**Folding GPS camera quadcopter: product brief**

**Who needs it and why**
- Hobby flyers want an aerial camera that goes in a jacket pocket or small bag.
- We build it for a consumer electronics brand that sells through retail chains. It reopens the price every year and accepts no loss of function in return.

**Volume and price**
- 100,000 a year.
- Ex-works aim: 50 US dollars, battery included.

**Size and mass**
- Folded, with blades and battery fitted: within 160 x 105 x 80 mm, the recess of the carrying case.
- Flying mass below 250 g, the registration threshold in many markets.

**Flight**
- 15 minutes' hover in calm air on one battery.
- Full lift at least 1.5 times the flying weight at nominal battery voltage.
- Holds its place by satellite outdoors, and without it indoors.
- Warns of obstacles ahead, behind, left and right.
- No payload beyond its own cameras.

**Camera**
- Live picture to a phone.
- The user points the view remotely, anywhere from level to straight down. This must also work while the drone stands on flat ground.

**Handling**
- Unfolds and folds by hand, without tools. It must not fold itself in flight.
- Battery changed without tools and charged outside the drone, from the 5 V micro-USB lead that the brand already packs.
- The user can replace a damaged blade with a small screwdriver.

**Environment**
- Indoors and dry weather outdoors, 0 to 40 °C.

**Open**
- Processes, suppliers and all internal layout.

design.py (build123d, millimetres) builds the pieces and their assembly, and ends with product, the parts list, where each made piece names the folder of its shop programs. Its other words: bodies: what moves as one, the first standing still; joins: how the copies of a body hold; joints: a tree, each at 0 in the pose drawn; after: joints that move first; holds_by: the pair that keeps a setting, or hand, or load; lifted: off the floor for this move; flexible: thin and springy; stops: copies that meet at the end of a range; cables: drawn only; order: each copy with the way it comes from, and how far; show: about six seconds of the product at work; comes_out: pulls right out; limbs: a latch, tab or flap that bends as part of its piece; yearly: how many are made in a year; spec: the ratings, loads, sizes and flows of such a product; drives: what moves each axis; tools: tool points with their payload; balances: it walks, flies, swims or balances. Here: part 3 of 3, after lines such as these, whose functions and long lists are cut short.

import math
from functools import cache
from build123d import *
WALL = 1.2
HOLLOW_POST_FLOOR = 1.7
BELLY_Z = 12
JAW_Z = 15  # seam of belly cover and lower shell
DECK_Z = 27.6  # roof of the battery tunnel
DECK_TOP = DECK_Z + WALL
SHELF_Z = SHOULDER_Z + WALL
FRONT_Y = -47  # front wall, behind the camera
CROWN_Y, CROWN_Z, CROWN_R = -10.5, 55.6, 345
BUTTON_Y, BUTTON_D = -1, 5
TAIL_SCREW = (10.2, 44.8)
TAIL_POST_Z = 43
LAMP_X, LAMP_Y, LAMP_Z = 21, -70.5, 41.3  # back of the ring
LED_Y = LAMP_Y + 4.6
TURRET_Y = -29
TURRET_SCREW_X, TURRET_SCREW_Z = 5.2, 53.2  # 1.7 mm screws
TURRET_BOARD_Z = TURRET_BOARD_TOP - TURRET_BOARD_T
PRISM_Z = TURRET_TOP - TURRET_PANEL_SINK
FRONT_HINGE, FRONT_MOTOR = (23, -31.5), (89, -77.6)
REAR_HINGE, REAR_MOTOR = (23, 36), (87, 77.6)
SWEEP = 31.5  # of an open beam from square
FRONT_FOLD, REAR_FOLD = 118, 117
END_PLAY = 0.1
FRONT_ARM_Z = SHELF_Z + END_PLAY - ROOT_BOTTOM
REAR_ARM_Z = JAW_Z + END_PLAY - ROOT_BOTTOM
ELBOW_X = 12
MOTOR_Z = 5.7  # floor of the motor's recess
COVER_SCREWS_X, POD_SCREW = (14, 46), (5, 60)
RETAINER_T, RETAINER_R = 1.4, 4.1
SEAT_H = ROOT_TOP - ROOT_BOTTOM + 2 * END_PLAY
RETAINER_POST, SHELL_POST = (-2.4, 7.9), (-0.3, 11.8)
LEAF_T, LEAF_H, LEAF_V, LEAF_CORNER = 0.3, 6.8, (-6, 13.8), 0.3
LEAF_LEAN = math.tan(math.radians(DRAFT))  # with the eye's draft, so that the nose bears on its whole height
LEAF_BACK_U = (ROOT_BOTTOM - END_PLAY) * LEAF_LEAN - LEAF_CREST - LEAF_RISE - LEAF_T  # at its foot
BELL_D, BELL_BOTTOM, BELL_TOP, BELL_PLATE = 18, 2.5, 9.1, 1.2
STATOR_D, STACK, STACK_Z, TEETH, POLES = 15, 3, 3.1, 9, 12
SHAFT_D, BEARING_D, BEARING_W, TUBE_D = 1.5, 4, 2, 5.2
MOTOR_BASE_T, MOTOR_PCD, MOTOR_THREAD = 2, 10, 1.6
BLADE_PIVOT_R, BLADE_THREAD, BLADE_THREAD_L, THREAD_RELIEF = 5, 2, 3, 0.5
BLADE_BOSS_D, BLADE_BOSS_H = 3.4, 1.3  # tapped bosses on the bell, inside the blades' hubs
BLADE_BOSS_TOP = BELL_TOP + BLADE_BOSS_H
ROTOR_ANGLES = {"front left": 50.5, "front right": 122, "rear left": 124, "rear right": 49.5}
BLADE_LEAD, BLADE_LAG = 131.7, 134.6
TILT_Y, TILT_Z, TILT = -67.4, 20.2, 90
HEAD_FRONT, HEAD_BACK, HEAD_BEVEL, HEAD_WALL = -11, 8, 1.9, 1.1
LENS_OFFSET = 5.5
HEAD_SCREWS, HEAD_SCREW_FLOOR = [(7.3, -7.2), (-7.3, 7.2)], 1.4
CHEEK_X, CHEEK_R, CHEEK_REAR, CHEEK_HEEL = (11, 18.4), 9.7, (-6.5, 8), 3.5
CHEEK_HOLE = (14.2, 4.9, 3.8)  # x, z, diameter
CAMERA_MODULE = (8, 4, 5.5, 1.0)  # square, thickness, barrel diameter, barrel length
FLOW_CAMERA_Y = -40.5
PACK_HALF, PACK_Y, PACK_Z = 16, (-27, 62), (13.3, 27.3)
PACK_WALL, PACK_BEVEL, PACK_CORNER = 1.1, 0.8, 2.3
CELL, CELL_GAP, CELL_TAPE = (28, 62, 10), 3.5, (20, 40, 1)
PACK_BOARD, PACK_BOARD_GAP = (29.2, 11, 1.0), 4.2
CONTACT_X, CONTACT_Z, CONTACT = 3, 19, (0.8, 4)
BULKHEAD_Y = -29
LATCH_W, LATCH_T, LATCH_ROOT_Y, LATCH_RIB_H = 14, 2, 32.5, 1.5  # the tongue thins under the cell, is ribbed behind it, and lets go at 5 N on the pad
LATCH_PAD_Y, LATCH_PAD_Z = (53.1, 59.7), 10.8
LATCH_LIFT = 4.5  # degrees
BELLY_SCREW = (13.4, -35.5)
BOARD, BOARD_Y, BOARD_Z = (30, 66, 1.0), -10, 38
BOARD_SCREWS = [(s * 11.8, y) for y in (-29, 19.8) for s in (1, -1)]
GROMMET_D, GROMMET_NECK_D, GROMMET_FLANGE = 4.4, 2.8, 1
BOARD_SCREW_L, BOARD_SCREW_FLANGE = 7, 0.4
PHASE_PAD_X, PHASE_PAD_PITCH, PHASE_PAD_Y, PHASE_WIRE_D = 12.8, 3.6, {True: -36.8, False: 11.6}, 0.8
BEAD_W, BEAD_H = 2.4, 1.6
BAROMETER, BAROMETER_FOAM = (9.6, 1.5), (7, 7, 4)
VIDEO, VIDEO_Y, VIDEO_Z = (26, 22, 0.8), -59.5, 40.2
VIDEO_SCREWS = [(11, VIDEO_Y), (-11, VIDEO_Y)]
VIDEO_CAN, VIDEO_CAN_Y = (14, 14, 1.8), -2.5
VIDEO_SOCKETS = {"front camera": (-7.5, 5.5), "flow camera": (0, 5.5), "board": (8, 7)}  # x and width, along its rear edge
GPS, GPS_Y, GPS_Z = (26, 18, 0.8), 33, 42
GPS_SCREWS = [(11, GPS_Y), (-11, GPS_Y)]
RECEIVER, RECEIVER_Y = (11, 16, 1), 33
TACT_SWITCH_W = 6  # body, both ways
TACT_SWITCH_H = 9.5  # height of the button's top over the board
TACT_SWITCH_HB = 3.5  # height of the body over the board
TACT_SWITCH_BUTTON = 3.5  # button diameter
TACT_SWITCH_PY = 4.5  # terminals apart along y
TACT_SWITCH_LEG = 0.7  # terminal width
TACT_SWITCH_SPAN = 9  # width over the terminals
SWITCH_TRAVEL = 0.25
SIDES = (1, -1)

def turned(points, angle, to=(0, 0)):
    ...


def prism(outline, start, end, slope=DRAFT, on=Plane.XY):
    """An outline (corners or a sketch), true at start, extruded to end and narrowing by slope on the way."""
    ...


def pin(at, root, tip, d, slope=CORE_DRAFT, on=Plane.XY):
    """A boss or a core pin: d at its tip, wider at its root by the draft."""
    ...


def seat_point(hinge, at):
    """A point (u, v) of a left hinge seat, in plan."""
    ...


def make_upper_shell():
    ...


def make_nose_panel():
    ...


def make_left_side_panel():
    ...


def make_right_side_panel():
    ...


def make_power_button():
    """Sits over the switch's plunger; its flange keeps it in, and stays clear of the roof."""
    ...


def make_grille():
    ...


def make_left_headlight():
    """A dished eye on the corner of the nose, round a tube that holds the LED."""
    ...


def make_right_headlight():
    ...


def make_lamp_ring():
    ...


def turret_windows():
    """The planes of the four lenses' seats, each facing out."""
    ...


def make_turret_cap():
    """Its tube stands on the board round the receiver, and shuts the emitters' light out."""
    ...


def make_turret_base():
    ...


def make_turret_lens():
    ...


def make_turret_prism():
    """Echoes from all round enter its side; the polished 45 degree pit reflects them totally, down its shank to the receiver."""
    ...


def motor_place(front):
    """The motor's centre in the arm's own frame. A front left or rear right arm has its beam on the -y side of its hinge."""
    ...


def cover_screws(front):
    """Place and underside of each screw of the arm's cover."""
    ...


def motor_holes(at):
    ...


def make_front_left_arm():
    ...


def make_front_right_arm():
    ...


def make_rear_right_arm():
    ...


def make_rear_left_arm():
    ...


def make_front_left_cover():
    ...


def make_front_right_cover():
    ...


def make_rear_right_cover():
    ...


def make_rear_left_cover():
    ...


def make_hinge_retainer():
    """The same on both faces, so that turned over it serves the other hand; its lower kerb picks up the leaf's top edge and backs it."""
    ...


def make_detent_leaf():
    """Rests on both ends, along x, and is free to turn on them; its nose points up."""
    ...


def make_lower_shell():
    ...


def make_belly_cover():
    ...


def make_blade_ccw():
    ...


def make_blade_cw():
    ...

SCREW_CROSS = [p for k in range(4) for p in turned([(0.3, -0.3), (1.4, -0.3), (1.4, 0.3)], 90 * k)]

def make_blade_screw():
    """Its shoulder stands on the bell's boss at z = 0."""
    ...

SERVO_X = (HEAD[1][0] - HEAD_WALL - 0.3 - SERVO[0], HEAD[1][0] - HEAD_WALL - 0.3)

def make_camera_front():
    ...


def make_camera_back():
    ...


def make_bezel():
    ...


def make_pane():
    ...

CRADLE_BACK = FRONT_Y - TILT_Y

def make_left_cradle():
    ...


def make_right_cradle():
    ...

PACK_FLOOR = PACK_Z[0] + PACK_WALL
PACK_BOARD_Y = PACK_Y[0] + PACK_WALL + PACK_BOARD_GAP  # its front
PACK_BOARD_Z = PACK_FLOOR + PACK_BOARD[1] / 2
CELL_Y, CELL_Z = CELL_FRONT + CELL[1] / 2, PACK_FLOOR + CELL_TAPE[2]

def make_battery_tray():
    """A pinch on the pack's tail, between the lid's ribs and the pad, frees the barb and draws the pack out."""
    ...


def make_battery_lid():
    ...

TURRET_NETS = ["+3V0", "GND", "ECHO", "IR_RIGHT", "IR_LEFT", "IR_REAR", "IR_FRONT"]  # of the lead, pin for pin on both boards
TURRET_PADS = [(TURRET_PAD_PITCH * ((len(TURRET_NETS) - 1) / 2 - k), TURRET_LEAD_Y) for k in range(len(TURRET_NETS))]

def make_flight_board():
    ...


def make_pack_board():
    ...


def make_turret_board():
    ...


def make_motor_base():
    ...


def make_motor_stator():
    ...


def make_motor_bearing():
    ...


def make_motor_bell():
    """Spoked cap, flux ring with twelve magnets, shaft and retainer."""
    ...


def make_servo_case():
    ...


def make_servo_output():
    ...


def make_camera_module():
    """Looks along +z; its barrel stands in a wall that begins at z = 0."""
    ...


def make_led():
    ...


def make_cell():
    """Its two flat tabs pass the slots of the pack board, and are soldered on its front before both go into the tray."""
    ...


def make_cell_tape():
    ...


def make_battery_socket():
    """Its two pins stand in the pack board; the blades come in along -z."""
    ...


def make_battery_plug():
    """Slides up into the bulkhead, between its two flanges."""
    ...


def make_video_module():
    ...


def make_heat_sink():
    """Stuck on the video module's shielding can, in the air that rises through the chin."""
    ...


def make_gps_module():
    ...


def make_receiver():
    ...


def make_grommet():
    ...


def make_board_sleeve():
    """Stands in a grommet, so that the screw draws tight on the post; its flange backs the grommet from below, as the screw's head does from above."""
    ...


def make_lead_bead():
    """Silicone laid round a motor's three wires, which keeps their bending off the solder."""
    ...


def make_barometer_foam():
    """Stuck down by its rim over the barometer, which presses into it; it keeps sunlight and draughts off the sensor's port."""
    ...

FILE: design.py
def make_tact_switch_body():
    side = TACT_SWITCH_W / 2
    leg = [(side - 0.3, 1), (side - 0.3, 1.3), (side + 0.7, 1.3), (side + 0.7, 0.3), (TACT_SWITCH_SPAN / 2, 0.3), (TACT_SWITCH_SPAN / 2, 0), (side + 0.4, 0), (side + 0.4, 1)]
    with BuildPart() as body:
        with Locations((0, 0, (TACT_SWITCH_HB - 0.4) / 2)):
            Box(TACT_SWITCH_W, TACT_SWITCH_W, TACT_SWITCH_HB - 0.4)
        with Locations((0, 0, TACT_SWITCH_HB - 0.2)):
            Box(TACT_SWITCH_W - 0.3, TACT_SWITCH_W - 0.3, 0.4)  # the steel cover
        with Locations(*[(s * 0.38 * TACT_SWITCH_W, t * 0.38 * TACT_SWITCH_W, TACT_SWITCH_HB + 0.1) for s in (-1, 1) for t in (-1, 1)]):
            Cylinder(0.07 * TACT_SWITCH_W, 0.2)  # the pegs that rivet it on
        with Locations((0, 0, TACT_SWITCH_HB)):
            Cylinder(TACT_SWITCH_BUTTON / 2 + 0.1, 2.6, mode=Mode.SUBTRACT)
        for y in (-TACT_SWITCH_PY / 2, TACT_SWITCH_PY / 2):
            with BuildSketch(Plane.XZ.offset(y)):
                with BuildLine():
                    Polyline(*leg, close=True)
                make_face()
                mirror(about=Plane.YZ)
            extrude(amount=TACT_SWITCH_LEG / 2, both=True)
    return body.part


def make_tact_switch_button():
    with BuildPart() as button:
        with Locations((0, 0, TACT_SWITCH_HB - 0.8)):
            Cylinder(TACT_SWITCH_BUTTON / 2, TACT_SWITCH_H - TACT_SWITCH_HB + 0.8, align=(Align.CENTER, Align.CENTER, Align.MIN))
        chamfer(button.faces().sort_by(Axis.Z)[-1].edges(), 0.15)
    return button.part


def pan_screw(d, length, head_d, head_h, point):
    with BuildPart() as screw:
        add(pin((0, 0), 0, head_h, head_d, 0))
        chamfer(screw.edges().group_by(Axis.Z)[-1], head_h / 4)
        add(pin((0, 0), 0, point - length, d, 0))
        add(pin((0, 0), point - length, -length, d - 0.8 * point, math.degrees(math.atan(0.4))))
        add(prism([(x * d / 3, y * d / 3) for x, y in SCREW_CROSS], head_h, 0.4 * head_h, 0), mode=Mode.SUBTRACT)
    return screw.part


def make_short_screw():
    return pan_screw(1.4, 4, 2.7, 1.16, 1.12)


def make_retainer_screw():
    return pan_screw(1.4, 5, 2.7, 1.16, 1.12)


def make_long_screw():
    return pan_screw(1.4, 6, 2.7, 1.16, 1.12)


def make_board_screw():
    """Its washer head covers the grommet's whole flange."""
    with BuildPart() as screw:
        with Locations((0, 0, BOARD_SCREW_FLANGE)):
            add(pan_screw(1.4, BOARD_SCREW_L + BOARD_SCREW_FLANGE, 2.7, 0.9, 1.12))
        add(pin((0, 0), 0, BOARD_SCREW_FLANGE, GROMMET_D, 0))
    return screw.part


def make_turret_screw():
    return pan_screw(1.7, 14, 3.2, 1.41, 1.36)


def make_motor_screw():
    return pan_screw(MOTOR_THREAD, 3, 3.2, 1.3, 0.2)


# Places

CORNERS = {"front left": (True, 1), "front right": (True, -1), "rear left": (False, 1), "rear right": (False, -1)}  # front, side
CLOCKWISE = ("front left", "rear right")
ANTICLOCKWISE = ("front right", "rear left")
UP, DOWN, AHEAD, BEHIND, LEFT, RIGHT = [0, 0, 1], [0, 0, -1], [0, -1, 0], [0, 1, 0], [1, 0, 0], [-1, 0, 0]
FLIP = Rot(180, 0, 0)
FORWARD, REARWARD = Rot(90, 0, 0), Rot(-90, 0, 0)  # turn a piece's +z toward the nose or the tail
HEAD_PLACE = Pos(0, TILT_Y, TILT_Z)
TURRET_PLACE = Pos(0, TURRET_Y, 0)
BOARD_TOP = BOARD_Z + BOARD[2]


def hinge_of(corner):
    front, side = CORNERS[corner]
    x, y = FRONT_HINGE if front else REAR_HINGE
    return side * x, y, SHELF_Z if front else JAW_Z


def arm_place(corner):
    front, side = CORNERS[corner]
    heading = -SWEEP if front else SWEEP
    return Pos(*hinge_of(corner)[:2], FRONT_ARM_Z if front else REAR_ARM_Z) * Rot(0, 0, heading if side > 0 else 180 - heading)


def on_arm(corner, x, y, z):
    """The place of a point of the arm's own frame, mirrored for the other hand."""
    return arm_place(corner) * Pos(x, y if corner in CLOCKWISE else -y, z)


def on_seat(corner, at, z):
    front, side = CORNERS[corner]
    x, y = seat_point(FRONT_HINGE if front else REAR_HINGE, at)
    return Pos(side * x, y, hinge_of(corner)[2] + z)


def motor_at(corner):
    return on_arm(corner, *motor_place(CORNERS[corner][0]), MOTOR_Z)


def rotor_at(corner):
    return Pos(motor_at(corner).position) * Rot(0, 0, ROTOR_ANGLES[corner])


def pivots(corner):
    return [rotor_at(corner) * Rot(0, 0, angle) * Pos(BLADE_PIVOT_R, 0, BELL_TOP) for angle in (0, 180)]


def retainer_place(corner):
    front, side = CORNERS[corner]
    return on_seat(corner, (0, 0), SEAT_H + RETAINER_T / 2) * Rot(180 * front, 180 * (side < 0), 0)


def leaf_place(corner):
    front, side = CORNERS[corner]
    middle = on_seat(corner, (LEAF_BACK_U + LEAF_H / 2 * LEAF_LEAN, 0), LEAF_H / 2 + LEAF_T * LEAF_LEAN).position
    return Plane(middle, x_dir=AHEAD if front else BEHIND, z_dir=(side, 0, -LEAF_LEAN)).location


if __name__ == "__main__":
    motor_base, motor_stator, motor_bell, motor_bearing = make_motor_base(), make_motor_stator(), make_motor_bell(), make_motor_bearing()
    blade_cw, blade_ccw, blade_screw = make_blade_cw(), make_blade_ccw(), make_blade_screw()
    short_screw, long_screw, motor_screw, turret_screw = make_short_screw(), make_long_screw(), make_motor_screw(), make_turret_screw()
    retainer_screw, board_screw, sleeve, bead = make_retainer_screw(), make_board_screw(), make_board_sleeve(), make_lead_bead()
    retainer, leaf, lens, pane, ring, led, grommet = make_hinge_retainer(), make_detent_leaf(), make_turret_lens(), make_pane(), make_lamp_ring(), make_led(), make_grommet()
    window = HEAD_PLACE * Pos(0, HEAD_FRONT, 0) * FORWARD
    assembly = Compound(children=[
        Pos() * make_lower_shell(),  # Lower shell-1
        Pos() * make_upper_shell(),  # Upper shell-1
        Pos() * make_belly_cover(),  # Belly cover-1
        Pos() * make_nose_panel(),  # Nose panel-1
        Pos() * make_left_side_panel(),  # Left side panel-1
        Pos() * make_right_side_panel(),  # Right side panel-1
        Pos() * make_grille(),  # Grille-1
        Pos() * make_left_headlight(),  # Left headlight-1
        Pos() * make_right_headlight(),  # Right headlight-1
        *[Pos(s * LAMP_X, LAMP_Y, LAMP_Z) * FORWARD * ring for s in SIDES],  # Lamp ring
        *[Pos(s * LAMP_X, LED_Y, LAMP_Z) * FORWARD * led for s in SIDES],  # Headlight LED

        Pos(0, BUTTON_Y, BOARD_TOP + TACT_SWITCH_H) * make_power_button(),  # Power button-1
        Pos(0, BUTTON_Y, BOARD_TOP) * Rot(0, 0, 90) * make_tact_switch_body(),  # Power switch-1
        Pos(0, BUTTON_Y, BOARD_TOP) * make_tact_switch_button(),  # Switch plunger-1
        TURRET_PLACE * make_turret_base(),  # Turret base-1
        TURRET_PLACE * make_turret_cap(),  # Turret cap-1
        TURRET_PLACE * Pos(0, 0, TURRET_BOARD_Z) * make_turret_board(),  # Turret board-1
        *[TURRET_PLACE * seat.location * lens for seat in turret_windows()],  # Turret lens
        TURRET_PLACE * Pos(0, 0, PRISM_Z) * make_turret_prism(),  # Turret prism-1
        *[Pos(s * TURRET_SCREW_X, TURRET_Y, TURRET_SCREW_Z) * FLIP * turret_screw for s in SIDES],  # Turret screw
        arm_place("front left") * make_front_left_arm(),  # Front left arm-1
        arm_place("front right") * make_front_right_arm(),  # Front right arm-1
        arm_place("rear left") * make_rear_left_arm(),  # Rear left arm-1
        arm_place("rear right") * make_rear_right_arm(),  # Rear right arm-1
        arm_place("front left") * make_front_left_cover(),  # Front left cover-1
        arm_place("front right") * make_front_right_cover(),  # Front right cover-1
        arm_place("rear left") * make_rear_left_cover(),  # Rear left cover-1
        arm_place("rear right") * make_rear_right_cover(),  # Rear right cover-1
        *[on_arm(c, *at, z + 1.3) * FLIP * short_screw for c in CORNERS for at, z in cover_screws(CORNERS[c][0])],  # Cover screw
        *[retainer_place(c) * retainer for c in CORNERS],  # Hinge retainer
        *[on_seat(c, RETAINER_POST, SEAT_H + RETAINER_T) * retainer_screw for c in CORNERS],  # Retainer screw
        *[leaf_place(c) * leaf for c in CORNERS],  # Detent leaf
        *[on_seat(c, SHELL_POST, SEAT_H - HOLLOW_POST_FLOOR) * FLIP * long_screw for c in CORNERS],  # Shell screw
        *[Pos(s * TAIL_SCREW[0], TAIL_SCREW[1], TAIL_POST_Z - HOLLOW_POST_FLOOR) * FLIP * long_screw for s in SIDES],  # Tail screw
        *[Pos(s * BELLY_SCREW[0], BELLY_SCREW[1], BELLY_Z + WALL) * FLIP * long_screw for s in SIDES],  # Belly screw
        *[motor_at(c) * motor_base for c in CORNERS],  # Motor base
        *[motor_at(c) * motor_stator for c in CORNERS],  # Motor stator
        *[motor_at(c) * Pos(0, 0, z) * motor_bearing for c in CORNERS for z in (0, STACK_Z + STACK - BEARING_W)],  # Motor bearing
        *[rotor_at(c) * motor_bell for c in CORNERS],  # Motor bell
        *[motor_at(c) * Pos(*at, -WALL) * FLIP * motor_screw for c in CORNERS for at in motor_holes((0, 0))],  # Motor screw
        *[p * Pos(0, 0, END_PLAY) * blade_cw for c in CLOCKWISE for p in pivots(c)],  # Blade CW
        *[p * Pos(0, 0, END_PLAY) * blade_ccw for c in ANTICLOCKWISE for p in pivots(c)],  # Blade CCW
        *[p * Pos(0, 0, BLADE_BOSS_H) * Rot(0, 0, 30) * blade_screw for c in CORNERS for p in pivots(c)],  # Blade screw
        HEAD_PLACE * make_left_cradle(),  # Left cradle-1
        HEAD_PLACE * make_right_cradle(),  # Right cradle-1
        *[HEAD_PLACE * Pos(s * CHEEK_HOLE[0], CRADLE_BACK - WALL - 0.05, CHEEK_HOLE[1]) * FORWARD * long_screw for s in SIDES],  # Cradle screw
        HEAD_PLACE * make_camera_front(),  # Camera front-1
        HEAD_PLACE * make_camera_back(),  # Camera back-1
        *[HEAD_PLACE * Pos(x, HEAD_SCREW_FLOOR, z) * REARWARD * long_screw for x, z in HEAD_SCREWS],  # Camera screw
        window * make_bezel(),  # Bezel-1
        *[window * Rot(0, 0, angle) * pane for angle in (0, 180)],  # Pane
        HEAD_PLACE * Pos(0, HEAD_FRONT + HEAD_WALL, -LENS_OFFSET) * FORWARD * make_camera_module(),  # Front camera-1
        HEAD_PLACE * make_servo_case(),  # Servo case-1
        HEAD_PLACE * make_servo_output(),  # Servo output-1
        Pos(0, FLOW_CAMERA_Y, BELLY_Z + WALL) * FLIP * make_camera_module(),  # Flow camera-1
        Pos() * make_battery_tray(),  # Battery tray-1
        Pos() * make_battery_lid(),  # Battery lid-1
        Pos(0, LATCH_ROOT_Y - 4 - CELL_TAPE[1] / 2, PACK_FLOOR) * make_cell_tape(),  # Cell tape-1
        Pos(0, CELL_Y, CELL_Z) * make_cell(),  # Cell-1
        Pos(0, PACK_BOARD_Y + PACK_BOARD[2], PACK_BOARD_Z) * FORWARD * make_pack_board(),  # Pack board-1
        Pos(0, PACK_BOARD_Y, CONTACT_Z) * FORWARD * make_battery_socket(),  # Battery socket-1
        Pos() * make_battery_plug(),  # Battery plug-1
        Pos(0, BOARD_Y, BOARD_Z) * make_flight_board(),  # Flight board-1
        Pos(*BAROMETER, BOARD_TOP) * make_barometer_foam(),  # Barometer foam-1
        *[Pos(*at, BOARD_Z) * grommet for at in BOARD_SCREWS],  # Grommet
        *[Pos(*at, BOARD_Z) * sleeve for at in BOARD_SCREWS],  # Board sleeve
        *[Pos(s * PHASE_PAD_X, PHASE_PAD_Y[front], BOARD_TOP) * bead for front, s in CORNERS.values()],  # Lead bead
        *[Pos(*at, BOARD_TOP + GROMMET_FLANGE) * board_screw for at in BOARD_SCREWS],  # Board screw
        Pos(0, VIDEO_Y, VIDEO_Z) * make_video_module(),  # Video module-1
        Pos(0, VIDEO_Y + VIDEO_CAN_Y, VIDEO_Z + VIDEO[2] + VIDEO_CAN[2]) * make_heat_sink(),  # Heat sink-1
        Pos(0, GPS_Y, GPS_Z) * make_gps_module(),  # GPS module-1
        *[Pos(*at, z) * short_screw for screws, z in ((VIDEO_SCREWS, VIDEO_Z + VIDEO[2]), (GPS_SCREWS, GPS_Z + GPS[2])) for at in screws],  # Module screw
        Pos(0, RECEIVER_Y, DECK_TOP) * make_receiver(),  # Receiver-1
    ])


# Wiring

SOCKETS = {  # place, angle, and the nets from pin 1 on
    "turret": ((0, -23.5), 180, TURRET_NETS),
    "servo": ((-11.6, -20.5), 90, ["GND", "+5V", "SERVO"]),  # brown, red, orange
    "video": ((11.6, -20.5), -90, ["+5V", "GND", "VIDEO_TX", "VIDEO_RX"]),
    "left lamp": ((3.3, -40.2), 180, ["LAMP", "GND"]),
    "right lamp": ((-3.3, -40.2), 180, ["LAMP", "GND"]),
    "gps": ((-3.6, 20), 0, ["+3V0", "GND", "SDA", "SCL", "GPS_RX", "GPS_TX"]),
    "receiver": ((-11.6, -7.8), 90, ["+3V0", "GND", "RADIO", None, None]),  # five ways, two of them blank, so that it can't be swapped with the servo's
}
SOCKET_H, SOCKET_PITCH = 4.3, 1  # JST SH, top entry, keyed
SUPPLY_PAD_Y = -35.9


def xyz(place):
    return [round(v, 3) for v in place.position]


def phase_lead(corner, k):
    """One of a motor's three wires: down from the winding, along the arm, up the trunnion and on to its pad."""
    front, s = CORNERS[corner]
    (x, y), (hx, hy, hz) = motor_place(front), hinge_of(corner)
    lane, level = ((-2.2, 5.6), (-2.2, 6.6), (2.2, 6.1))[k + 1]
    aim = math.degrees(math.atan2(y, ELBOW_X))
    way = lambda *v: [round(c, 3) for c in on_arm(corner, *v).position - on_arm(corner, 0, 0, 0).position]
    inward = (*turned([(-1, 0)], aim)[0], 0)
    in_arm = [((x - 5.8, y + 0.9 * k, MOTOR_Z + 2.1), (0, 0, -1)), ((x - 5.8, y + 0.9 * k, 5.4), (0, 0, -1)), ((x - 8.4, y + 0.9 * k, 2.8), (-1, 0, 0)),
              ((COVER_SCREWS_X[1] + 3, y + lane, level), (-1, 0, 0)), ((COVER_SCREWS_X[0] + 1, y + lane, level), (-1, 0, 0)),
              ((*turned([(2.6, 0.8 * k)], aim)[0], 6.1), inward), ((*turned([(0, 0.8 * k)], aim)[0], 8.7), (0, 0, 1))]
    top, pad_y, row = hz + SEAT_H + RETAINER_T, PHASE_PAD_Y[front] + PHASE_PAD_PITCH * k, hy + 0.8 * (k if front else -k)
    out = [*xyz(on_arm(corner, *in_arm[-1][0]))[:2], top]
    if front:
        in_body = [(out, UP), ([out[0] - s * 2.6, row, top + 2.6], [-s, 0, 0]), ([s * (PHASE_PAD_X + 3), pad_y + 0.6, top + 1.2], [-s, -0.4, -0.7])]
    else:
        in_body = [(out, UP), ([hx - s * 1.5, row, top + 2.9], [-s * 0.85, 0, 0.5]), ([s * 16.6, row, DECK_Z + 0.6], [-s * 0.85, 0, 0.5]), ([s * 14.7, row, DECK_Z + 4], UP),
                   ([s * 14.4, hy - 9, BOARD_TOP + 4 - 0.8 * k], [0, -1, 0.25]), ([s * PHASE_PAD_X, pad_y + 2.8, BOARD_TOP + 5 - 0.8 * k], AHEAD)]
    return {"d": PHASE_WIRE_D, "finish": ("red", "black", "white")[k + 1] + " plastic",
            "through": [*([f"{corner} arm", xyz(on_arm(corner, *p)), way(*d)] for p, d in in_arm), *(["body", p, d] for p, d in in_body), *(["body", [s * PHASE_PAD_X, pad_y, z], DOWN] for z in (BOARD_TOP + BEAD_H, BOARD_TOP))]}


def lead(d, colour, *points):
    return {"d": d, "finish": colour + " plastic", "through": [list(p) if len(p) == 3 else ["body", *p] for p in points]}


def pin_of(socket, net=None):
    """In plan, the socket's pin on this net, or its middle."""
    at, angle, nets = SOCKETS[socket]
    return turned([(SOCKET_PITCH * (nets.index(net) - (len(nets) - 1) / 2) if net else 0, 0)], angle, at)[0]


def plugged(socket, net=None):
    return [([*pin_of(socket, net), z], DOWN) for z in (BOARD_TOP + SOCKET_H, BOARD_TOP)]


def at_video(socket, pins_aside=0):
    return [VIDEO_SOCKETS[socket][0] + SOCKET_PITCH * pins_aside, VIDEO_Y + VIDEO[1] / 2, VIDEO_Z + VIDEO[2] + 1]


def through_cheek(z):
    """From the camera's hollow pin along the right cheek into the nose bay."""
    x = -CHEEK_X[0] - 1.4
    return [([-9.6, TILT_Y - 0.3, TILT_Z + z], RIGHT), ([x - 1.4, TILT_Y + 3.7, TILT_Z + z], BEHIND), ([x, FRONT_Y - 2.5, TILT_Z - 0.6 + z], BEHIND), ([x, FRONT_Y + 1.5, TILT_Z - 0.6 + z], BEHIND)]


def turret_wire(pad, net, colour):
    """Lies folded under the roof: 75 mm long there, it is plugged in while the upper shell stands beside the body."""
    x, y, high, low = pin_of("turret", net)[0], TURRET_Y + pad[1], 51.4, 47.8
    fold = (high + low) / 2
    return lead(0.5, colour, ([pad[0], y, TURRET_BOARD_Z], DOWN), ([x, y, high + 2.2], DOWN), ([x, y - 2.2, high], AHEAD), ([x, -43, high], AHEAD), ([x, -44.8, fold], DOWN), ([x, -43, low], BEHIND),
                ([x, -34, low], BEHIND), ([x, -20, high], BEHIND), ([x, -8, high], BEHIND), ([x, -6.2, fold], DOWN), ([x, -8, low], AHEAD), ([x, -19.5, low], AHEAD), *plugged("turret", net))


# Rails. VBAT: 3.7 V from the 1,800 mAh cell, through its protection, its tabs, the pack board (which charges it from micro-USB), the blade plug and two 18 AWG leads;
#   7.5 A in hover, 20 A at full throttle (24 A on a full cell), 29 A for the moment in which all four motors speed up.
#   It feeds the four three-phase bridges on the flight board, each with three 26 AWG wires to its motor. Winding, wires, switches and shunt make 0.18 ohm:
#   2.7 A in hover at 8,750 rpm, 4.8 A for 85 g at 12,000 rpm. Each bridge's controller reads its own shunt, holds the current to 7 A, and stops a motor that stalls.
# 3.3 V, 0.04 A, always on: the bridges' four controllers, which sleep between flights.
# VSYS: VBAT behind a load switch, 1 A. The power button passes only 0.1 mA, to that switch's gate and the processor. It feeds the headlights, by two wires each, and these:
#   3 V, 0.3 A: processor, inertial sensor, barometer; GPS and compass by the "gps" lead; receiver by its lead; turret board (four infrared emitters, one receiver) by the "turret" lead.
#   5 V, 0.6 A, from the boost converter: tilt servo by the "servo" lead; video module by the "video" lead, and from it both cameras.
# There is no brake, encoder or stop button: the firmware stops the bridges, and pulling the battery cuts everything.
CABLES = [
    *(phase_lead(corner, k) for corner in CORNERS for k in (-1, 0, 1)),
    *(lead(1.6, colour, ([s * CONTACT_X, BULKHEAD_Y - 3.5, CONTACT_Z], AHEAD), ([s * CONTACT_X, SUPPLY_PAD_Y - 2, CONTACT_Z + 5.4], UP), ([s * CONTACT_X, SUPPLY_PAD_Y, BOARD_Z], UP)) for s, colour in zip(SIDES, ("red", "black"))),
    *(lead(0.5, colour, ("camera", [SERVO_X[0], TILT_Y - 0.3, TILT_Z + 0.5 + k], RIGHT), ("camera", [-7.5, TILT_Y - 0.3, TILT_Z + 0.5 + k], RIGHT), *through_cheek(0.5 + k),
           ([k - 8.6, -41.5, 25], [0.3, 0.1, 1]), ([k - 8.8, -41.5, 30], UP), ([k - 9.6, -44.5, 35.5], [0, -0.3, 1]), ([k - 9.8, -44.8, 42], UP), ([k - 10, -39, 47], BEHIND),
           ([-11.4, -24.5 + 2 * k, 47 + k], [-0.1, 1, 0]), *plugged("servo", net))
      for k, colour, net in ((-0.5, "brown", "GND"), (0, "red", "+5V"), (0.5, "orange", "SERVO"))),
    lead(0.9, "black", ("camera", [-1.5, TILT_Y + HEAD_FRONT + 3, TILT_Z - LENS_OFFSET + 4], UP), ("camera", [-5.2, TILT_Y - 6.8, TILT_Z + 0.8], [-1, 0.5, -0.1]), ("camera", [-6.8, TILT_Y - 3.4, TILT_Z], BEHIND), *through_cheek(-0.8),
         ([-6.8, -39.5, 24.5], [0.3, 0.1, 1]), ([-6.5, -41.5, 31], [0, -0.5, 1]), ([-7.3, -44.3, 37.8], UP), (at_video("front camera"), AHEAD)),
    lead(0.9, "black", ([0, FLOW_CAMERA_Y - 2, BELLY_Z + WALL + CAMERA_MODULE[1]], UP), ([0, -42.8, 28], UP), ([0, -44.3, 37.8], UP), (at_video("flow camera"), AHEAD)),
    *(lead(0.5, colour, (at_video("board", k), BEHIND), ([8.4 + 0.7 * k, -40, 44], [0, 1, 0.4]), ([11.2, -24 + k, 47.2 + 0.6 * k], [0.15, 1, 0]), *plugged("video", net))
      for k, colour, net in zip((1.5, 0.5, -0.5, -1.5), ("red", "black", "yellow", "white"), SOCKETS["video"][2])),
    *(turret_wire(pad, net, colour) for pad, net, colour in zip(TURRET_PADS, TURRET_NETS, ("red", "black", "yellow", "white", "white", "white", "white"))),
    lead(1.2, "grey", ([0, GPS_Y - 4, GPS_Z - 1.2], AHEAD), ([3.6, 22.6, 42], [0.4, -0.8, 0.5]), ([2.5, 17.5, 47], [-0.9, -0.2, 0.3]), *plugged("gps")),
    lead(1.0, "grey", ([-3, RECEIVER_Y - 8, DECK_TOP + 0.6], AHEAD), ([-8, 15, 32], [-0.5, -1, 0.2]), ([-15.9, 3, 38.5], [0, -0.7, 0.7]), ([-13.6, -4.3, 46.8], [0.4, -1, 0.1]), *plugged("receiver")),
    *(lead(0.6, colour, ([s * LAMP_X + 1.25 * k, LED_Y + 4, LAMP_Z], BEHIND), ([s * 15 + k, -53, 44], [-s * 0.9, 1, 0.3]), ([s * 5 + 0.5 * k, -42.5, 46], [-s * 0.7, 1, 0]), *plugged(lamp, net))
      for s, lamp in zip(SIDES, ("left lamp", "right lamp")) for k, colour, net in zip(SIDES, ("red", "black"), ("LAMP", "GND"))),
    lead(0.8, "grey", ([11, VIDEO_Y + 4, VIDEO_Z + VIDEO[2] + 0.4], [1, 0, 0.1]), ([17, VIDEO_Y + 6, 41.6], [1, 0.7, 0]), ([22, VIDEO_Y + 11, 41.6], [1, 1, 0])),  # WiFi aerial
    lead(0.6, "white", ([3, RECEIVER_Y + 8, DECK_TOP + 0.6], BEHIND), ([3, 48, 34], UP), ([3, 48, 40.5], UP), ([-0.5, 48, 44], RIGHT), ([-10, 48, 44], RIGHT)),  # receiver's aerial, a quarter wave long
]


def copies(piece, first, count=1):
    return [f"{piece}-{first * count + k + 1}" for k in range(count)]


def blades(corner):
    return copies("Blade CW", CLOCKWISE.index(corner), 2) if corner in CLOCKWISE else copies("Blade CCW", ANTICLOCKWISE.index(corner), 2)


def blade_swing(corner):
    """Each blade swings freely until it meets the other's hub; spinning, it flies out straight."""
    return [-BLADE_LEAD, BLADE_LAG] if corner in CLOCKWISE else [-BLADE_LAG, BLADE_LEAD]


def fold_of(corner):
    return FRONT_FOLD if CORNERS[corner][0] else REAR_FOLD


def stowed(corner):
    """The rotor's and the blades' angles at which both blades lie along the folded arm."""
    hand = 1 if corner in ("front left", "rear left") else -1
    line = 180 - FRONT_FOLD if CORNERS[corner][0] else REAR_FOLD
    return {f"{corner} rotor": (line if hand > 0 else 180 - line) - ROTOR_ANGLES[corner], f"{corner} blade 1": 90 * hand, f"{corner} blade 2": -90 * hand}


def arm_steps(n, corner):
    name = corner.capitalize()
    return {"group": corner, "steps": [
        {"put": [f"{name} arm-1"]},
        {"put": [*copies("Motor base", n), *copies("Motor stator", n), *copies("Motor bearing", n, 2), *copies("Motor bell", n)], "from": UP, "travel": 15},
        {"put": copies("Motor screw", n, 3), "from": DOWN, "travel": 12},
        {"put": [f"{name} cover-1"], "from": DOWN, "travel": 10},
        {"put": copies("Cover screw", n, 3), "from": DOWN, "travel": 10}]}


def hinge_steps(pair):
    """One hinge after the other: the leaf stands in its slots, and the arm is held down until its retainer is on. Eye and leaf are greased"""
    return [step for n in pair for step in (put(copies("Detent leaf", n), UP), put(["@" + list(CORNERS)[n]], UP, 50), put(copies("Hinge retainer", n), UP), put(copies("Retainer screw", n), UP))]


def put(names, way=None, travel=20):
    return {"put": names.split(", ") if isinstance(names, str) else names, **({"from": way, "travel": travel} if way else {})}


def moulded(name, finish="#2b2b2d plastic", material="ABS"):
    return {name: {"folder": name.lower().replace(" ", "_"), "material": material, "finish": finish}}


def tapped(d, pitch, places, z0, z1):
    return [{"male": False, "d": d, "pitch": pitch, "from": [*at, z0], "to": [*at, z1]} for at in places]


def spin(turns):
    return {f"{c} rotor": 360 * turns * (-1 if c in CLOCKWISE else 1) + stowed(c)[f"{c} rotor"] for c in CORNERS}


ORANGE, GLOSS, SILVER = "#f58220 plastic", "#141416 plastic", "#c9cbce paint"
MOTOR = "brushless outrunner motor 1503, 5800 KV, 3.7 V 5 A, 7 A peak, shaft 1.5"
SERVO_UNIT = "digital micro servo 2 g, 5 V 0.15 A, 0.02 N m, flatted shaft"
SWITCH_UNIT = "tactile switch 6 x 6 x 9.5, surface mount, 1.6 N"
REAR_PAIR = ("rear left", "rear right")
FRONT_PAIR = ("front left", "front right")

product = {
    "name": "Folding GPS camera quadcopter",
    "yearly": 100000,
    "pieces": {
        **{k: v for name in ("Lower shell", "Upper shell", "Belly cover", "Power button", "Turret base", "Turret cap", "Battery tray", "Battery lid", "Camera front", "Camera back",
                             *(f"{c.capitalize()} {part}" for c in CORNERS for part in ("arm", "cover"))) for k, v in moulded(name).items()},
        **{k: v for name in ("Nose panel", "Left side panel", "Right side panel", "Lamp ring") for k, v in moulded(name, ORANGE).items()},
        **{k: v for name in ("Grille", "Left headlight", "Right headlight", "Bezel") for k, v in moulded(name, SILVER).items()},
        **moulded("Left cradle", GLOSS), **moulded("Right cradle", GLOSS),
        **moulded("Turret lens", GLOSS, "PC"), **moulded("Turret prism", GLOSS, "PC"),  # both of a black grade that passes infrared
        **moulded("Blade CW", "#38383a plastic", "PA6"), **moulded("Blade CCW", "#38383a plastic", "PA6"),
        **moulded("Hinge retainer", "white plastic", "acetal (POM)"),
        "Pane": {"folder": "pane", "material": "PC", "finish": "clear"},
        "Detent leaf": {"folder": "detent_leaf", "material": "stainless spring steel 301", "finish": "stainless steel", "flexible": True},
        "Blade screw": {"folder": "blade_screw", "material": "cold-heading steel C10C", "finish": "nickel",  # carries threadlocker
                        "threads": [{"male": True, "d": BLADE_THREAD, "pitch": 0.4, "from": [0, 0, -0.4], "to": [0, 0, -BLADE_THREAD_L]}]},
        "Flight board": {"folder": "flight_board", "material": "FR4", "finish": "green"},
        "Turret board": {"folder": "turret_board", "material": "FR4", "finish": "black"},
        "Pack board": {"folder": "pack_board", "material": "FR4", "finish": "green"},
        "Motor base": {"bought": MOTOR, "material": "aluminium 6061", "finish": "black anodised", "grams": 0.5, "threads": tapped(MOTOR_THREAD, 0.35, motor_holes((0, 0)), 0, MOTOR_BASE_T)},
        "Motor stator": {"bought": MOTOR, "material": "copper on silicon steel", "finish": "copper", "grams": 3.6},
        "Motor bearing": {"bought": MOTOR, "material": "bearing steel", "finish": "steel", "grams": 0.15},
        "Motor bell": {"bought": MOTOR, "material": "aluminium and steel", "finish": "bright aluminium", "grams": 3.0,
                       "threads": tapped(BLADE_THREAD, 0.4, [(s * BLADE_PIVOT_R, 0) for s in SIDES], BLADE_BOSS_TOP - THREAD_RELIEF, BELL_TOP - BELL_PLATE - 0.6)},
        "Servo case": {"bought": SERVO_UNIT, "material": "ABS", "finish": "dark blue plastic", "grams": 1.9},
        "Servo output": {"bought": SERVO_UNIT, "material": "acetal", "finish": "white plastic", "grams": 0.1},
        "Front camera": {"bought": "camera module 720p, 8 x 8, 3.3 V 0.1 A, with lead", "material": "plastic and glass", "finish": "black plastic", "grams": 0.7},
        "Flow camera": {"bought": "optical flow camera module, 8 x 8, 3.3 V 0.05 A, with lead", "material": "plastic and glass", "finish": "black plastic", "grams": 0.7},
        "Video module": {"bought": "5 GHz WiFi video module for two cameras, 5 V 0.4 A", "material": "circuit board", "finish": "blue", "grams": 3.2},
        "Heat sink": {"bought": "self-adhesive aluminium heat sink 14 x 14 x 4", "material": "aluminium 6063", "finish": "black anodised", "grams": 1.1},
        "GPS module": {"bought": "GPS and compass module with 18 mm ceramic patch, 2.8 to 3.6 V, 0.04 A", "material": "ceramic on circuit board", "finish": "beige", "grams": 7.5},
        "Receiver": {"bought": "2.4 GHz receiver module, 2.8 to 3.6 V, 0.03 A", "material": "circuit board", "finish": "blue", "grams": 0.6},
        "Cell": {"bought": "lithium polymer pouch cell 102862, 3.7 V, 1800 mAh, 20 C, protected against overcharge, deep discharge and short circuit, flat solder tabs", "material": "foil pouch, lithium polymer", "finish": "silver foil", "grams": 37},
        "Cell tape": {"bought": "double-sided foam tape 20 x 40 x 1", "material": "foam", "finish": "black foam", "grams": 0.1},
        "Battery socket": {"bought": "two-blade battery socket for a board, 6 mm pitch, 30 A", "material": "nylon and plated brass", "finish": "black plastic", "grams": 0.6},
        "Battery plug": {"bought": "two-blade battery connector, 6 mm pitch, 30 A", "material": "nylon and plated brass", "finish": "black plastic", "grams": 1},
        "Power switch": {"bought": SWITCH_UNIT, "material": "pa6", "finish": "black plastic", "grams": 0.25},
        "Switch plunger": {"bought": SWITCH_UNIT, "material": "pom", "finish": "grey plastic", "grams": 0.088},
        "Headlight LED": {"bought": "LED 3", "finish": "white"},
        "Grommet": {"bought": "silicone damping grommet 4.4 x 3.4 for a 1 mm board", "material": "silicone", "finish": "grey rubber", "grams": 0.04},  # drawn as squeezed from 3.4
        "Board sleeve": {"bought": "brass eyelet for a damping grommet, 2 x 1.5 x 3, flange 4.4", "material": "brass", "finish": "brass", "grams": 0.07},
        "Lead bead": {"bought": "bead of neutral-cure silicone adhesive", "material": "silicone", "finish": "white rubber", "grams": 0.04},
        "Barometer foam": {"bought": "open-cell foam pad 7 x 7 x 4 with an adhesive rim", "material": "foam", "finish": "black foam", "grams": 0.01},
        **{name: {"bought": "TAPPING 1.4x4"} for name in ("Cover screw", "Module screw")},
        "Retainer screw": {"bought": "TAPPING 1.4x5"},
        **{name: {"bought": "TAPPING 1.4x6"} for name in ("Shell screw", "Tail screw", "Belly screw", "Cradle screw", "Camera screw")},
        "Board screw": {"bought": "thread-forming washer-head screw PWB 1.4 x 7, head 4.4", "material": "steel", "finish": "nickel", "grams": 0.16,
                        "threads": [{"male": True, "d": 1.4, "pitch": -0.63, "from": [0, 0, 0], "to": [0, 0, -BOARD_SCREW_L]}]},
        "Turret screw": {"bought": "TAPPING 1.7x14"},
        "Motor screw": {"bought": "ISO7045 M1.6x3"},  # comes with a dry nylon locking patch, as it clamps ABS
    },
    "bodies": {
        "body": ["Lower shell-1"],
        **{f"{c} arm": [f"{c.capitalize()} arm-1", f"{c.capitalize()} cover-1", *copies("Cover screw", n, 3), *copies("Motor screw", n, 3), *copies("Motor base", n), *copies("Motor stator", n), *copies("Motor bearing", n, 2)] for n, c in enumerate(CORNERS)},
        **{f"{c} rotor": [*copies("Motor bell", n), *copies("Blade screw", n, 2)] for n, c in enumerate(CORNERS)},
        **{f"{c} blade {k + 1}": [name] for c in CORNERS for k, name in enumerate(blades(c))},
        "camera": ["Camera front-1", "Camera back-1", "Camera screw-1", "Camera screw-2", "Bezel-1", "Pane-1", "Pane-2", "Front camera-1", "Servo case-1"],
        "battery": ["Battery tray-1", "Battery lid-1", "Cell-1", "Cell tape-1", "Pack board-1", "Battery socket-1"],
        "button": ["Power button-1", "Switch plunger-1"],
    },
    "joins": [
        *([f"{panel}-1", "Upper shell-1", "glue"] for panel in ("Nose panel", "Left side panel", "Right side panel")),
        *([f"{piece}-1", "Lower shell-1", "glue"] for piece in ("Grille", "Left headlight", "Right headlight")),
        *([f"{piece}-{k + 1}", f"{side} headlight-1", "glue"] for k, side in enumerate(("Left", "Right")) for piece in ("Lamp ring", "Headlight LED")),
        *([lens, "Turret cap-1", "glue"] for lens in (*copies("Turret lens", 0, 4), "Turret prism-1")),
        *([piece, "Camera front-1", "glue"] for piece in ("Bezel-1", "Pane-1", "Pane-2", "Front camera-1")),
        *([piece, "Flight board-1", "glue"] for piece in (*copies("Lead bead", 0, 4), "Barometer foam-1")),
        ["Servo case-1", "Camera back-1", "glue"], ["Servo output-1", "Left cradle-1", "press"],
        ["Flow camera-1", "Belly cover-1", "glue"], ["Receiver-1", "Lower shell-1", "glue"], ["Heat sink-1", "Video module-1", "glue"], ["Power switch-1", "Flight board-1", "solder"],
        ["Battery lid-1", "Battery tray-1", "weld"], ["Cell tape-1", "Battery tray-1", "glue"], ["Cell-1", "Cell tape-1", "glue"],
        ["Battery socket-1", "Pack board-1", "solder"], ["Cell-1", "Pack board-1", "solder"],
    ],
    "joints": [
        *({"name": f"{c} fold", "type": "hinge", "on": "body", "moves": f"{c} arm", "at": list(hinge_of(c)), "axis": UP if c in CLOCKWISE else DOWN, "range": [0, fold_of(c)], "lifted": True,
           "holds_by": [*copies("Detent leaf", n), f"{c.capitalize()} arm-1"],
           "after": {**stowed(c), **({**stowed(behind := c.replace("front", "rear")), f"{behind} fold": REAR_FOLD} if c in FRONT_PAIR else {})}} for n, c in enumerate(CORNERS)),
        *({"name": f"{c} rotor", "type": "hinge", "on": f"{c} arm", "moves": f"{c} rotor", "at": xyz(motor_at(c)), "axis": UP} for c in CORNERS),
        *({"name": f"{c} blade {k + 1}", "type": "hinge", "on": f"{c} rotor", "moves": f"{c} blade {k + 1}", "at": xyz(p), "axis": UP, "range": blade_swing(c), "holds_by": "load"}
          for c in CORNERS for k, p in enumerate(pivots(c))),
        {"name": "camera tilt", "type": "hinge", "on": "body", "moves": "camera", "at": [0, TILT_Y, TILT_Z], "axis": LEFT, "range": [0, TILT]},
        {"name": "battery", "type": "slide", "on": "body", "moves": "battery", "at": [0, PACK_Y[1], CONTACT_Z], "axis": BEHIND, "range": [0, 80], "comes_out": True,
         "after": {"battery latch": LATCH_LIFT}},
        {"name": "power button", "type": "slide", "on": "body", "moves": "button", "at": [0, BUTTON_Y, CROWN_Z], "axis": DOWN, "range": [0, SWITCH_TRAVEL], "holds_by": ["Switch plunger-1", "Power switch-1"]},
    ],
    "limbs": [{"name": "battery latch", "of": "Battery tray-1", "box": [[-LATCH_W / 2 - 0.3, LATCH_ROOT_Y + 0.5, LATCH_PAD_Z - 1], [LATCH_W / 2 + 0.3, LATCH_PAD_Y[1] + 0.3, PACK_FLOOR + LATCH_RIB_H + 0.2]],
               "at": [0, LATCH_ROOT_Y, PACK_Z[0] + PACK_WALL / 2], "axis": LEFT, "range": [0, LATCH_LIFT]}],
    "stops": [
        *({"joint": f"{c} fold", "at": at, "between": [f"{c.capitalize()} arm-1", "Lower shell-1"]} for c in CORNERS for at in (0, fold_of(c))),
        *({"joint": f"{c} blade {k + 1}", "at": at, "between": blades(c)} for c in CORNERS for k in (0, 1) for at in blade_swing(c)),
        {"joint": "battery", "at": 0, "between": ["Battery tray-1", "Battery plug-1"]},
        {"joint": "power button", "at": SWITCH_TRAVEL, "between": ["Switch plunger-1", "Power switch-1"]},  # the upper stop lies inside the switch
    ],
    "drives": [
        *({"joint": f"{c} rotor", "by": [*copies("Motor stator", n), *copies("Motor bell", n)], "rated": 0.006, "peak": 0.011, "speed": 72000} for n, c in enumerate(CORNERS)),
        {"joint": "camera tilt", "by": ["Servo case-1", "Servo output-1"], "rated": 0.01, "peak": 0.02, "speed": 60},
    ],
    "tools": [{"on": "Camera front-1", "at": [0, TILT_Y + HEAD_FRONT, TILT_Z - LENS_OFFSET], "payload_kg": 0}],
    "balances": True,
    "cables": CABLES,
    "order": [
        *(arm_steps(n, c) for n, c in enumerate(CORNERS)),
        {"group": "belly", "steps": [put("Belly cover-1"), put("Flow camera-1", UP), *hinge_steps((2, 3))]},
        {"group": "head", "steps": [put("Camera front-1"), put("Front camera-1", BEHIND), put("Servo case-1, Servo output-1", BEHIND), put("Camera back-1", BEHIND), put(copies("Camera screw", 0, 2), BEHIND),
                                    put("Bezel-1", AHEAD), put(copies("Pane", 0, 2), AHEAD), put("Left cradle-1", LEFT), put("Right cradle-1", RIGHT)]},
        *({"group": f"{side} lamp", "steps": [put(f"{side} headlight-1"), put(copies("Lamp ring", k), AHEAD), put(copies("Headlight LED", k), BEHIND)]} for k, side in enumerate(("Left", "Right"))),
        {"group": "board", "steps": [put("Flight board-1"), put("Power switch-1, Switch plunger-1", UP), put(copies("Grommet", 0, 4), UP), put(copies("Board sleeve", 0, 4), DOWN), put("Barometer foam-1", UP)]},
        {"group": "cap", "steps": [put("Turret cap-1"), *(put(copies("Turret lens", k), list(seat.z_dir)) for k, seat in enumerate(turret_windows())), put("Turret prism-1", UP)]},
        {"group": "top", "steps": [put("Upper shell-1"), put("Nose panel-1, Left side panel-1, Right side panel-1", UP), put("Turret base-1", UP), put("Turret board-1", UP), put("@cap", UP),
                                   put(copies("Turret screw", 0, 2), DOWN, 25)]},
        {"group": "charger", "steps": [put("Pack board-1"), put("Battery socket-1", AHEAD), put("Cell-1", BEHIND)]},
        {"group": "pack", "steps": [put("Battery tray-1"), put("Cell tape-1", UP), put("@charger", UP), put("Battery lid-1", UP)]},
        put("Lower shell-1"), put("Battery plug-1", DOWN), put("@belly", DOWN, 45), put("Shell screw-3, Shell screw-4, Belly screw-1, Belly screw-2", DOWN),
        *hinge_steps((0, 1)),
        put("@head", AHEAD, 40), put(copies("Cradle screw", 0, 2), AHEAD, 40),
        put("@Left lamp", AHEAD), put("@Right lamp", AHEAD), put("Grille-1", AHEAD),
        put("Video module-1, Receiver-1", UP), put("Heat sink-1, GPS module-1", UP), put(copies("Module screw", 0, 4), UP), put("@board", UP), put(copies("Board screw", 0, 4), UP),
        put(copies("Lead bead", 0, 4), UP),  # laid wet, once the motor wires are soldered
        put("Power button-1", UP), put("@top", UP, 30), put("Shell screw-1, Shell screw-2, Tail screw-1, Tail screw-2", DOWN, 40),
        put([b for c in CORNERS for b in blades(c)], UP), put(copies("Blade screw", 0, 8), UP),
        put("@pack", BEHIND, 85),
    ],
    "show": [
        {"light": True, "seconds": 0.2},
        {"move": {**spin(3), "camera tilt": TILT}, "seconds": 2, "steady": True},
        {"move": {**spin(5), "camera tilt": 0}, "seconds": 1.4, "steady": True},
        {"move": {k: v for c in CORNERS for k, v in stowed(c).items() if "blade" in k}, "seconds": 0.7},
        {"move": {f"{c} fold": REAR_FOLD for c in REAR_PAIR}, "seconds": 0.9},
        {"move": {f"{c} fold": FRONT_FOLD for c in FRONT_PAIR}, "seconds": 0.9},
    ],
    "spec": {"grams": 184, "volts": 3.7, "watts": 27, "run_hours": 0.25,
             "loads": [{"on": base, "newtons": 1.1, "way": UP} for base in copies("Motor base", 0, 4)]},  # each rotor's full thrust, on a full cell
}
